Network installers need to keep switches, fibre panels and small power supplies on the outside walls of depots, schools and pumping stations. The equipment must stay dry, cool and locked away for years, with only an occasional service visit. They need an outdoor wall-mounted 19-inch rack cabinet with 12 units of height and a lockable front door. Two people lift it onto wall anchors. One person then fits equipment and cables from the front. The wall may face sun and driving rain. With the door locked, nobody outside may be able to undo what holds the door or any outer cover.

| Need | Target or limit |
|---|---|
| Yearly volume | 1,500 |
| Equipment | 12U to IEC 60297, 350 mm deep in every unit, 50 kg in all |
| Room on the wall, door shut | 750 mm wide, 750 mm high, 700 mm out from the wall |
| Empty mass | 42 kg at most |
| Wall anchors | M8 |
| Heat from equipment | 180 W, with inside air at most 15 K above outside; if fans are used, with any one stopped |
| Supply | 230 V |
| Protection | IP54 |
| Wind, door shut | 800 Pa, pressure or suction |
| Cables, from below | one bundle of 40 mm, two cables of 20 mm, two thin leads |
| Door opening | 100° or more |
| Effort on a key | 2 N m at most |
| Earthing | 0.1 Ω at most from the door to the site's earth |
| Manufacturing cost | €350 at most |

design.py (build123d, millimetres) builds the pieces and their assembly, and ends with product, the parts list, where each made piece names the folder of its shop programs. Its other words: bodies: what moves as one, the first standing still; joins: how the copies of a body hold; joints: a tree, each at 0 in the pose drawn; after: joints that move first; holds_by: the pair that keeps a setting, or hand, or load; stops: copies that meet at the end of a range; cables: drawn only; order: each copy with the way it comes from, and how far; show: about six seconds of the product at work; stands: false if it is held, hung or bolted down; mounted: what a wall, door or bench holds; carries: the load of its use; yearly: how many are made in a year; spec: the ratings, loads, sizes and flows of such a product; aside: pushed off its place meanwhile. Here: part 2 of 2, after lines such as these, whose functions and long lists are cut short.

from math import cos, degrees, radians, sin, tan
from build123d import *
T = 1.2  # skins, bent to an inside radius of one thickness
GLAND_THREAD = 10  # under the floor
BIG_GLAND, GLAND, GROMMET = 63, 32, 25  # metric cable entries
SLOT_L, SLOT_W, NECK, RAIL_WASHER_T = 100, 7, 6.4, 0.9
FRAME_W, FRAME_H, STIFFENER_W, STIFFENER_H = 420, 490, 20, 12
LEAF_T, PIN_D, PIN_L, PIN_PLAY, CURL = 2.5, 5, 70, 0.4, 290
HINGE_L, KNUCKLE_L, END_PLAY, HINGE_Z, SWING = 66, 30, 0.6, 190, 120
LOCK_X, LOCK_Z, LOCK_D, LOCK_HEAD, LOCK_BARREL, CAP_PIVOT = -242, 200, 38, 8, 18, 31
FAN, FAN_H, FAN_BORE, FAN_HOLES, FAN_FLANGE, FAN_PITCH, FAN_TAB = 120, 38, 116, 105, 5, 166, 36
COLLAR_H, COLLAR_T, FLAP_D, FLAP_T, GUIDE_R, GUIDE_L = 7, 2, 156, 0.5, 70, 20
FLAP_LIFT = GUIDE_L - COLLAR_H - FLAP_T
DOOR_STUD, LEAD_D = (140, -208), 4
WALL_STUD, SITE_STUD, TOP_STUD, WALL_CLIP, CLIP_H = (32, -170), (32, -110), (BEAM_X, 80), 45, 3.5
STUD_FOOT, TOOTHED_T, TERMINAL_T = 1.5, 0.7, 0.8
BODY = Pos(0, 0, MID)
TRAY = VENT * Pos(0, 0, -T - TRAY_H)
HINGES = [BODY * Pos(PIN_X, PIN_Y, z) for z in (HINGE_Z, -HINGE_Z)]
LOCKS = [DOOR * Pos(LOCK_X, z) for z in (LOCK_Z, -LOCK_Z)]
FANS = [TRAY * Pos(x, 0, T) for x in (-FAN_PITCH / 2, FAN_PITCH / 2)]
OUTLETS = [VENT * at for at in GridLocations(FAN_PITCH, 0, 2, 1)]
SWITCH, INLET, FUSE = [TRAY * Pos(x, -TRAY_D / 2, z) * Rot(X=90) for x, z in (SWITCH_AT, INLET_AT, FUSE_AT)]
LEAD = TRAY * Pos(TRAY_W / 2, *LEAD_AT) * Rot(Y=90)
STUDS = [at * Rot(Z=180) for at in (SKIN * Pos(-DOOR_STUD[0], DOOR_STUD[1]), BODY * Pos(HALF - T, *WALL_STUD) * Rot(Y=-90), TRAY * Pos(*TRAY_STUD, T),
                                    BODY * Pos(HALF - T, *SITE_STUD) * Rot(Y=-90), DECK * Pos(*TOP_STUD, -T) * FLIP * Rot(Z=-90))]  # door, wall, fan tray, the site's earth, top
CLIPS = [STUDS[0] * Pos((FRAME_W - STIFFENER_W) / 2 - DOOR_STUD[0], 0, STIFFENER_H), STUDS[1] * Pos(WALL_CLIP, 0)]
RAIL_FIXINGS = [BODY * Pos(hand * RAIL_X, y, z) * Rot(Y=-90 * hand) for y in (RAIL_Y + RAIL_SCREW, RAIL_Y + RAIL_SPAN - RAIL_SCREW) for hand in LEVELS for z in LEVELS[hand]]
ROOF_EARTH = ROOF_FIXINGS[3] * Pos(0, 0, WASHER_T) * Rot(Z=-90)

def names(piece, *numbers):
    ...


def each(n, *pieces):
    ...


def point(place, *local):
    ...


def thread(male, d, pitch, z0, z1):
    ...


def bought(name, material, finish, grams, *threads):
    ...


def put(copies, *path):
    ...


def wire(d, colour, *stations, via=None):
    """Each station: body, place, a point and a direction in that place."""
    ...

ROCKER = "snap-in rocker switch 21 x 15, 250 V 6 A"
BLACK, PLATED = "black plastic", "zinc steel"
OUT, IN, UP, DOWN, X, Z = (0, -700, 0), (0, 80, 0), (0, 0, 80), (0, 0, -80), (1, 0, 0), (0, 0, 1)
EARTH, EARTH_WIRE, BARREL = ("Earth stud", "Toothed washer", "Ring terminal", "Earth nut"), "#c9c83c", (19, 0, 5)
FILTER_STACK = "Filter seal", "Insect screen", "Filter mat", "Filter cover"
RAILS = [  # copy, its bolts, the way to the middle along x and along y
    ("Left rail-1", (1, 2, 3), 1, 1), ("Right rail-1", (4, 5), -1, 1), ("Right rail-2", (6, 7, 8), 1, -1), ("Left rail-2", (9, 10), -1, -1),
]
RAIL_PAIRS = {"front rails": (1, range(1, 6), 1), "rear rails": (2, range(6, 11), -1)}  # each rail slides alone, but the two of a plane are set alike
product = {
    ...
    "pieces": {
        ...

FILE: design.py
        "Switch": bought(ROCKER, "PA6 V0", BLACK, 3),
        "Rocker": bought(ROCKER, "PC V0", "#c0281e plastic", 1),
        "Mains inlet": bought("snap-in IEC C14 inlet 250 V 10 A with V-Lock cord retention", "PA6 V0", BLACK, 12),
        "Fuse holder": bought("snap-in fuse holder 5 x 20, 250 V, with fuse 1 A", "PA6 V0", BLACK, 6),
        "Lead grommet": bought("grommet 3 x 8", "rubber EPDM", "black rubber", 0.3),

        "Large gland": bought("cable gland M63 x 1.5 IP68, with sealing ring and blanking plug", "PA6", BLACK, 130, thread(True, BIG_GLAND, 1.5, 0, -T - GLAND_THREAD)),
        "Large gland nut": bought("lock nut M63 x 1.5", "PA6", BLACK, 14, thread(False, BIG_GLAND, 1.5, 0, 8)),
        "Gland": bought("cable gland M32 x 1.5 IP68, with sealing ring and blanking plug", "PA6", BLACK, 40, thread(True, GLAND, 1.5, 0, -T - GLAND_THREAD)),
        "Gland nut": bought("lock nut M32 x 1.5", "PA6", BLACK, 5, thread(False, GLAND, 1.5, 0, 7)),
        "Grommet": bought("cone membrane grommet M25", "rubber EPDM", "black rubber", 5),
        "Drain valve": bought("snap-in duckbill drain valve 12.5", "rubber EPDM", "black rubber", 1),
        "Earth stud": bought("flanged earthing weld stud M6 x 12", "mild steel S235", "copper", 4, thread(True, 6, 1, STUD_FOOT, STUD_FOOT + 12)),
        "Toothed washer": bought("toothed washer DIN 6797 A6.4", "steel", PLATED, 0.3),
        "Ring terminal": bought("insulated ring terminal M6", "copper", "yellow plastic", 2),
        "Earth nut": bought("serrated flange nut DIN 6923 M6", "steel", PLATED, 3, thread(False, 6, 1, 0, 6)),
        "Cable clip": bought("self-adhesive cable clamp for 4 mm", "PA6", "white plastic", 1),
    },
    "bodies": {
        "frame": ["Floor-1"],
        "door": ["Door-1", "Gasket-1", *names("Hinge bush", 1, 2, 3, 4), *[c for n in range(1, 6) for c in each(n, "Weld bush", "Cover washer", "Cover screw")],
                 *[c for piece in ("Upright stiffener", "Cross stiffener", "Door leaf", "Lock housing", "Lock nut") for c in names(piece, 1, 2)],
                 *each(1, *FILTER_STACK, "Cable clip", *EARTH)],
        **{f"lock {n}": each(n, "Lock plug", "Cam", "Cam bolt") for n in (1, 2)},
        **{f"cap {n}": each(n, "Lock cap") for n in (1, 2)},
        **{f"rotor {n}": each(n, "Fan rotor") for n in (1, 2)},
        **{f"flap {n}": each(n, "Flap") for n in (1, 2)},
        "rocker": ["Rocker-1"],
        **{name: [*each(n, "Left rail", "Right rail"), *[c for piece in ("Rail washer", "Rail bolt", "Rail nut") for c in names(piece, *screws)]] for name, (n, screws, _) in RAIL_PAIRS.items()},
    },
    "joins": [  # laps in the weather are welded all round; those inside the body get seam sealer before the powder
        *[[a, b, "weld"] for a in ("Left side-1", "Right side-1", "Back-1") for b in ("Floor-1", "Top-1")],  # spot welds, and a MIG seam outside that also fills the corner reliefs
        *[[c, "Left side-1", "weld"] for c in ("Back-1", *names("Wall lug", 1, 2), *names("Depth channel", 1, 2, 3))],
        *[[c, "Right side-1", "weld"] for c in ("Back-1", *names("Earth stud", 2, 4), *names("Wall lug", 3, 4), *names("Depth channel", 4, 5), *names("Body leaf", 1, 2))],
        *[[c, "Roof-1", "weld"] for c in names("Roof beam", 1, 2)],  # spot welds
        *[[c, "Door-1", "weld"] for piece in ("Upright stiffener", "Cross stiffener", "Door leaf") for c in names(piece, 1, 2)],  # stitch welds
        *[[a, b, "weld"] for a in names("Upright stiffener", 1, 2) for b in names("Cross stiffener", 1, 2)],  # the closed frame takes the door's twist
        *[[c, "Door-1", "weld"] for c in ("Earth stud-1", *names("Weld bush", 1, 2, 3, 4, 5))], ["Earth stud-3", "Fan tray-1", "weld"],  # stud welds
        *[[c, "Top-1", "weld"] for c in ("Earth stud-5", *names("Flap guide", *range(1, 7)), *names("Collar", 1, 2))],
        # studs and nuts are clinched; their knurls and undercuts are not drawn
        *[[f"Roof stud-{n}", f"Roof beam-{(n + 1) // 2}", "press"] for n in (1, 2, 3, 4)],
        *[[c, "Top-1", "press"] for c in names("Tray nut", 1, 2, 3, 4)],
        *[[c, "Floor-1", "snap"] for c in ("Drain valve-1", *names("Grommet", 1, 2))],
        ["Gasket-1", "Door-1", "glue"], ["Filter seal-1", "Door-1", "glue"], *[[c, "Top-1", "glue"] for c in names("Fan seal", 1, 2)],
        ["Cable clip-1", "Upright stiffener-1", "glue"], ["Cable clip-2", "Right side-1", "glue"],
        *[[c, "Fan tray-1", "snap"] for c in each(1, "Switch", "Mains inlet", "Fuse holder", "Lead grommet")],
    ],
    "joints": [
        {"name": "door", "type": "hinge", "on": "frame", "moves": "door", "at": point(HINGES[0]), "axis": [0, 0, 1], "range": [0, SWING], "after": {"lock 1": 90, "lock 2": 90}},
        *[{"name": f"cap {n}", "type": "hinge", "on": "door", "moves": f"cap {n}", "at": point(at, CAP_PIVOT, 0, LOCK_HEAD), "axis": [0, 0, 1], "range": [0, 120],
           "holds_by": each(n, "Lock cap", "Lock housing")} for n, at in enumerate(LOCKS, 1)],
        # the key, which turns a plug and frees it, is left out
        *[{"name": f"lock {n}", "type": "hinge", "on": "door", "moves": f"lock {n}", "at": point(at), "axis": [0, 1, 0], "range": [0, 90], "after": {f"cap {n}": 120},
           "holds_by": each(n, "Lock plug", "Lock housing")} for n, at in enumerate(LOCKS, 1)],
        *[{"name": f"fan {n}", "type": "hinge", "on": "frame", "moves": f"rotor {n}", "at": point(at), "axis": [0, 0, 1]} for n, at in enumerate(FANS, 1)],
        *[{"name": f"flap {n}", "type": "slide", "on": "frame", "moves": f"flap {n}", "at": point(at, 0, 0, COLLAR_H), "axis": [0, 0, 1], "range": [0, FLAP_LIFT],
           "holds_by": "load"} for n, at in enumerate(OUTLETS, 1)],
        {"name": "switch", "type": "hinge", "on": "frame", "moves": "rocker", "at": point(SWITCH), "axis": [0, 0, 1], "range": [0, 20], "holds_by": ["Rocker-1", "Switch-1"]},
        # the range is one slot's; unbolted, a rail also goes to the middle slot
        *[{"name": name, "type": "slide", "on": "frame", "moves": name, "at": point(RAIL_FIXINGS[screws[0] - 1]), "axis": [0, along, 0], "range": [0, SLOT_L],
           "holds_by": [f"Rail washer-{screws[0]}", "Depth channel-1"]} for name, (_, screws, along) in RAIL_PAIRS.items()],
    ],
    "stops": [
        *[{"joint": "door", "at": SWING, "between": each(n, "Door leaf", "Body leaf")} for n in (1, 2)],
        *[{"joint": f"flap {n}", "at": at, "between": [f"Flap-{n}", stop]} for n in (1, 2) for at, stop in ((0, f"Collar-{n}"), (FLAP_LIFT, f"Flap washer-{3 * n}"))],
    ],
    "cables": [  # the insulated push-on receptacles on the tabs are left out
        wire(LEAD_D, EARTH_WIRE, ("door", STUDS[0], BARREL, X), ("door", STUDS[0], (45, 0, STIFFENER_H + CLIP_H), X), ("door", CLIPS[0], (0, 0, CLIP_H), X),
             ("door", BODY, (226, 8, -212), (1, 3, -1)), ("frame", BODY, (226, 30, -245), (0, 1, -2)), ("frame", BODY, (250, 42, -280), X), ("frame", BODY, (288, 34, -268), (1, 0, 2)),
             ("frame", CLIPS[1], (0, 0, CLIP_H), (-1, 0, 0)), ("frame", STUDS[1], BARREL, (-1, 0, 0))),  # its loop is the slack for the door's swing
        # where earth wires share a stud, each has a ring terminal of its own, the inlet's lowest
        wire(LEAD_D, EARTH_WIRE, ("frame", STUDS[4], BARREL, X), ("frame", STUDS[4], (55, 0, 20), X), ("frame", ROOF_EARTH, (19, 0, 3), (-1, 0, 0))),
        wire(2.4, EARTH_WIRE, ("frame", STUDS[2], BARREL, X), ("frame", TRAY, (45, 101, 18), X), ("frame", LEAD, (0, 0, 0), Z), ("frame", STUDS[4], (38, -22, 18), X),
             ("frame", STUDS[4], BARREL, (-1, 0, 0))),
        wire(2.4, EARTH_WIRE, ("frame", INLET, (0, 2, -28), (0, 0, -1)), ("frame", TRAY, (15, -55, 35), (0, 1, 0)), ("frame", TRAY, (8, 55, 12), (0, 1, 0)), ("frame", STUDS[2], BARREL, (-1, 0, 0))),
        wire(2.4, EARTH_WIRE, ("frame", STUDS[2], BARREL, X), ("frame", TRAY, (-20, 74, 7), (-1, 0, 0)), ("frame", FANS[0], (FAN_TAB, 58, 14), (0, -1, 0))),
        wire(2.4, EARTH_WIRE, ("frame", STUDS[2], BARREL, X), ("frame", TRAY, (45, 70, 12), X), ("frame", FANS[1], (FAN_TAB, 58, 14), (0, -1, 0))),
        wire(2.4, "brown", ("frame", INLET, (-7, -2, -28), (0, 0, -1)), ("frame", TRAY, (22, -68, 29), (-1, 0, 0)), ("frame", FUSE, (3.5, 0, -32), Z)),
        wire(2.4, "brown", ("frame", FUSE, (-3.5, 0, -32), (0, 0, -1)), ("frame", TRAY, (0, -62, 20), (0, 0, -1)), ("frame", SWITCH, (3.5, 0, -17), Z)),
        wire(2.4, "brown", ("frame", SWITCH, (-3.5, 0, -17), (0, 0, -1)), ("frame", TRAY, (-25, -82, 28), (-1, 0, 0)), ("frame", TRAY, (-52, -74, 33), (0, 1, 0)), ("frame", FANS[0], (FAN_TAB, -58, 24), (0, 1, 0))),
        wire(2.4, "brown", *[("frame", at, (FAN_TAB, -58, 24), (0, way, 0)) for at, way in zip(FANS, (-1, 1))], via=(40, -72, 25)),
        wire(2.4, "blue", *[("frame", at, (FAN_TAB, -58, 14), (0, way, 0)) for at, way in zip(FANS, (-1, 1))], via=(40, -72, 15)),
        wire(2.4, "blue", ("frame", INLET, (7, -2, -28), (0, 0, -1)), ("frame", TRAY, (90, -78, 16), X), ("frame", FANS[1], (FAN_TAB, -58, 14), (0, 1, 0))),
    ],
    "order": [  # body, roof, door and fan tray are each coated after their last weld, before the next step
        put("Left side-1"), put(names("Depth channel", 1, 2, 3), (80, 0, 0)), put("Back-1", (80, 0, 0)), put("Floor-1", (80, 0, 0)),
        {"group": "top", "steps": [put("Top-1"), put(names("Tray nut", 1, 2, 3, 4), UP), put(names("Collar", 1, 2), UP), put(names("Flap guide", *range(1, 7)), UP), put("Earth stud-5", DOWN)]},
        put("@top", (80, 0, 0)),
        {"group": "right", "steps": [put("Right side-1"), put([*names("Earth stud", 2, 4), *names("Depth channel", 4, 5)], (-80, 0, 0)), put(names("Body leaf", 1, 2), (80, 0, 0))]},
        put("@right", (80, 0, 0)), put(names("Wall lug", 1, 2, 3, 4), (0, 80, 0)),
        put(names("Flap", 1, 2), UP), *[put(names(piece, *range(1, 7)), UP) for piece in ("Flap washer", "Flap screw")], put(names("Fan seal", 1, 2), DOWN, OUT),
        {"group": "roof", "steps": [put(names("Roof beam", 1, 2)), put(names("Roof stud", 1, 2, 3, 4), UP), put("Roof-1", UP)]}, put("@roof", UP),
        *[put(c, DOWN, OUT) for c in (names("Sealing washer", 1, 2, 3, 4), "Ring terminal-6", names("Roof nut", 1, 2, 3, 4))],

        {"group": "fans", "steps": [
            put("Fan tray-1"), *[put(c, UP) for c in each(3, *EARTH)],
            *[put(each(n, "Fan frame", "Fan rotor"), UP) for n in (1, 2)], put(names("Fan screw", *range(1, 9)), DOWN),
            *[put(names("Fan nut", *nuts), (0, 0, 12), (0, way * 14, 0), UP) for nuts, way in (((1, 3, 5, 7), -1), ((2, 4, 6, 8), 1))],
            put(["Switch-1", "Rocker-1"], (0, -80, 0)), put(["Mains inlet-1", "Fuse holder-1"], (0, -80, 0)), put("Lead grommet-1", (80, 0, 0))]},
        put("@fans", DOWN, OUT), *[put(names(piece, 1, 2, 3, 4), DOWN, OUT) for piece in ("Lock washer", "Tray screw")], *[put(c, DOWN, OUT) for c in each(5, *EARTH[1:])],
        *[put(names(piece, 2, 4), (-60, 0, 0), OUT) for piece in EARTH[1:]], put("Cable clip-2", (-60, 0, 0), OUT),
        *[step for post, screws, way, along in RAILS for step in (
            put(post, (way * 50, 0, 0), OUT),
            *[put(names(piece, *screws), (-way * 16, 0, 0), (0, 0, -24), (0, along * 60, 0), (way * 100, 0, 0), OUT) for piece in ("Rail washer", "Rail bolt")],
            put(names("Rail nut", *screws), (way * 80, 0, 0), OUT))],
        put(["Large gland-1", "Drain valve-1", *names("Gland", 1, 2), *names("Grommet", 1, 2)], UP, OUT), put(["Large gland nut-1", *names("Gland nut", 1, 2)], DOWN),
        {"group": "door", "steps": [
            put("Door-1"), *[put(names(piece, 1, 2), IN) for piece in ("Door leaf", "Upright stiffener", "Cross stiffener")],
            put(["Earth stud-1", *names("Weld bush", 1, 2, 3, 4, 5)], IN),
            *[put(names("Hinge bush", *ends), (0, 0, way * 11), IN) for ends, way in (((1, 3), 1), ((2, 4), -1))],
            *[put(c, IN) for c in each(1, "Gasket", *FILTER_STACK, "Cable clip", *EARTH[1:])], *[put(names(piece, 1, 2, 3, 4, 5), IN) for piece in ("Cover washer", "Cover screw")],
            *[put(each(n, "Lock housing", "Lock plug", "Lock cap"), (0, -80, 0)) for n in (1, 2)],
            *[put(names(piece, 1, 2), IN) for piece in ("Lock nut", "Cam", "Cam bolt")]]},

        # the pins wait in the upper knuckles; the door is hung, and they are pushed home and clipped, while it stands open
        put(names("Hinge pin", 1, 2), (0, 0, PIN_L + 1), (0, -80, 0)),
        {**put("@door", (15.4, 0, 0), (0, -80, 0)), "aside": {c: [0, 0, 54] for c in names("Hinge pin", 1, 2)}},
        put(names("Pin clip", 1, 2), (0, 8, 0), (40, 0, 0)),
    ],
    "show": [
        {"move": {"cap 1": 120, "cap 2": 120}, "seconds": 0.7}, {"move": {"lock 1": 90, "lock 2": 90}, "seconds": 0.7}, {"move": {"door": SWING}, "seconds": 1.6},
        {"move": {"switch": 20}, "seconds": 0.3}, {"move": {"fan 1": 1440, "fan 2": 1440, "flap 1": FLAP_LIFT, "flap 2": FLAP_LIFT}, "seconds": 1.2, "steady": True},
        {"move": {"door": 0, "flap 1": 0, "flap 2": 0}, "seconds": 1.2}, {"move": {"lock 1": 0, "lock 2": 0}, "seconds": 0.5}, {"move": {"cap 1": 0, "cap 2": 0}, "seconds": 0.4},
    ],
    "stands": False,
    "mounted": names("Wall lug", 1, 2, 3, 4),
    "carries": [{"on": names("Left rail", 1, 2) + names("Right rail", 1, 2), "newtons": 600}],
    "spec": {
        "size": [670, 620, 653], "grams": 36700, "rated_kg": 60, "volts": 230, "watts": 40, "ip": 54,
        "mates": [["Left rail-1", "rack 19 posts"], ["Fan tray-1", "fan 120 seat"], ["Fan frame-1", "fan 120"], ["Mains inlet-1", "C14"]],
        "air": {"in": [0, -1, 0], "watts": 200, "rise": 15},  # one fan gives it, with all 12U filled; it leaves under the flaps and the eaves, not at the rear
    },
}
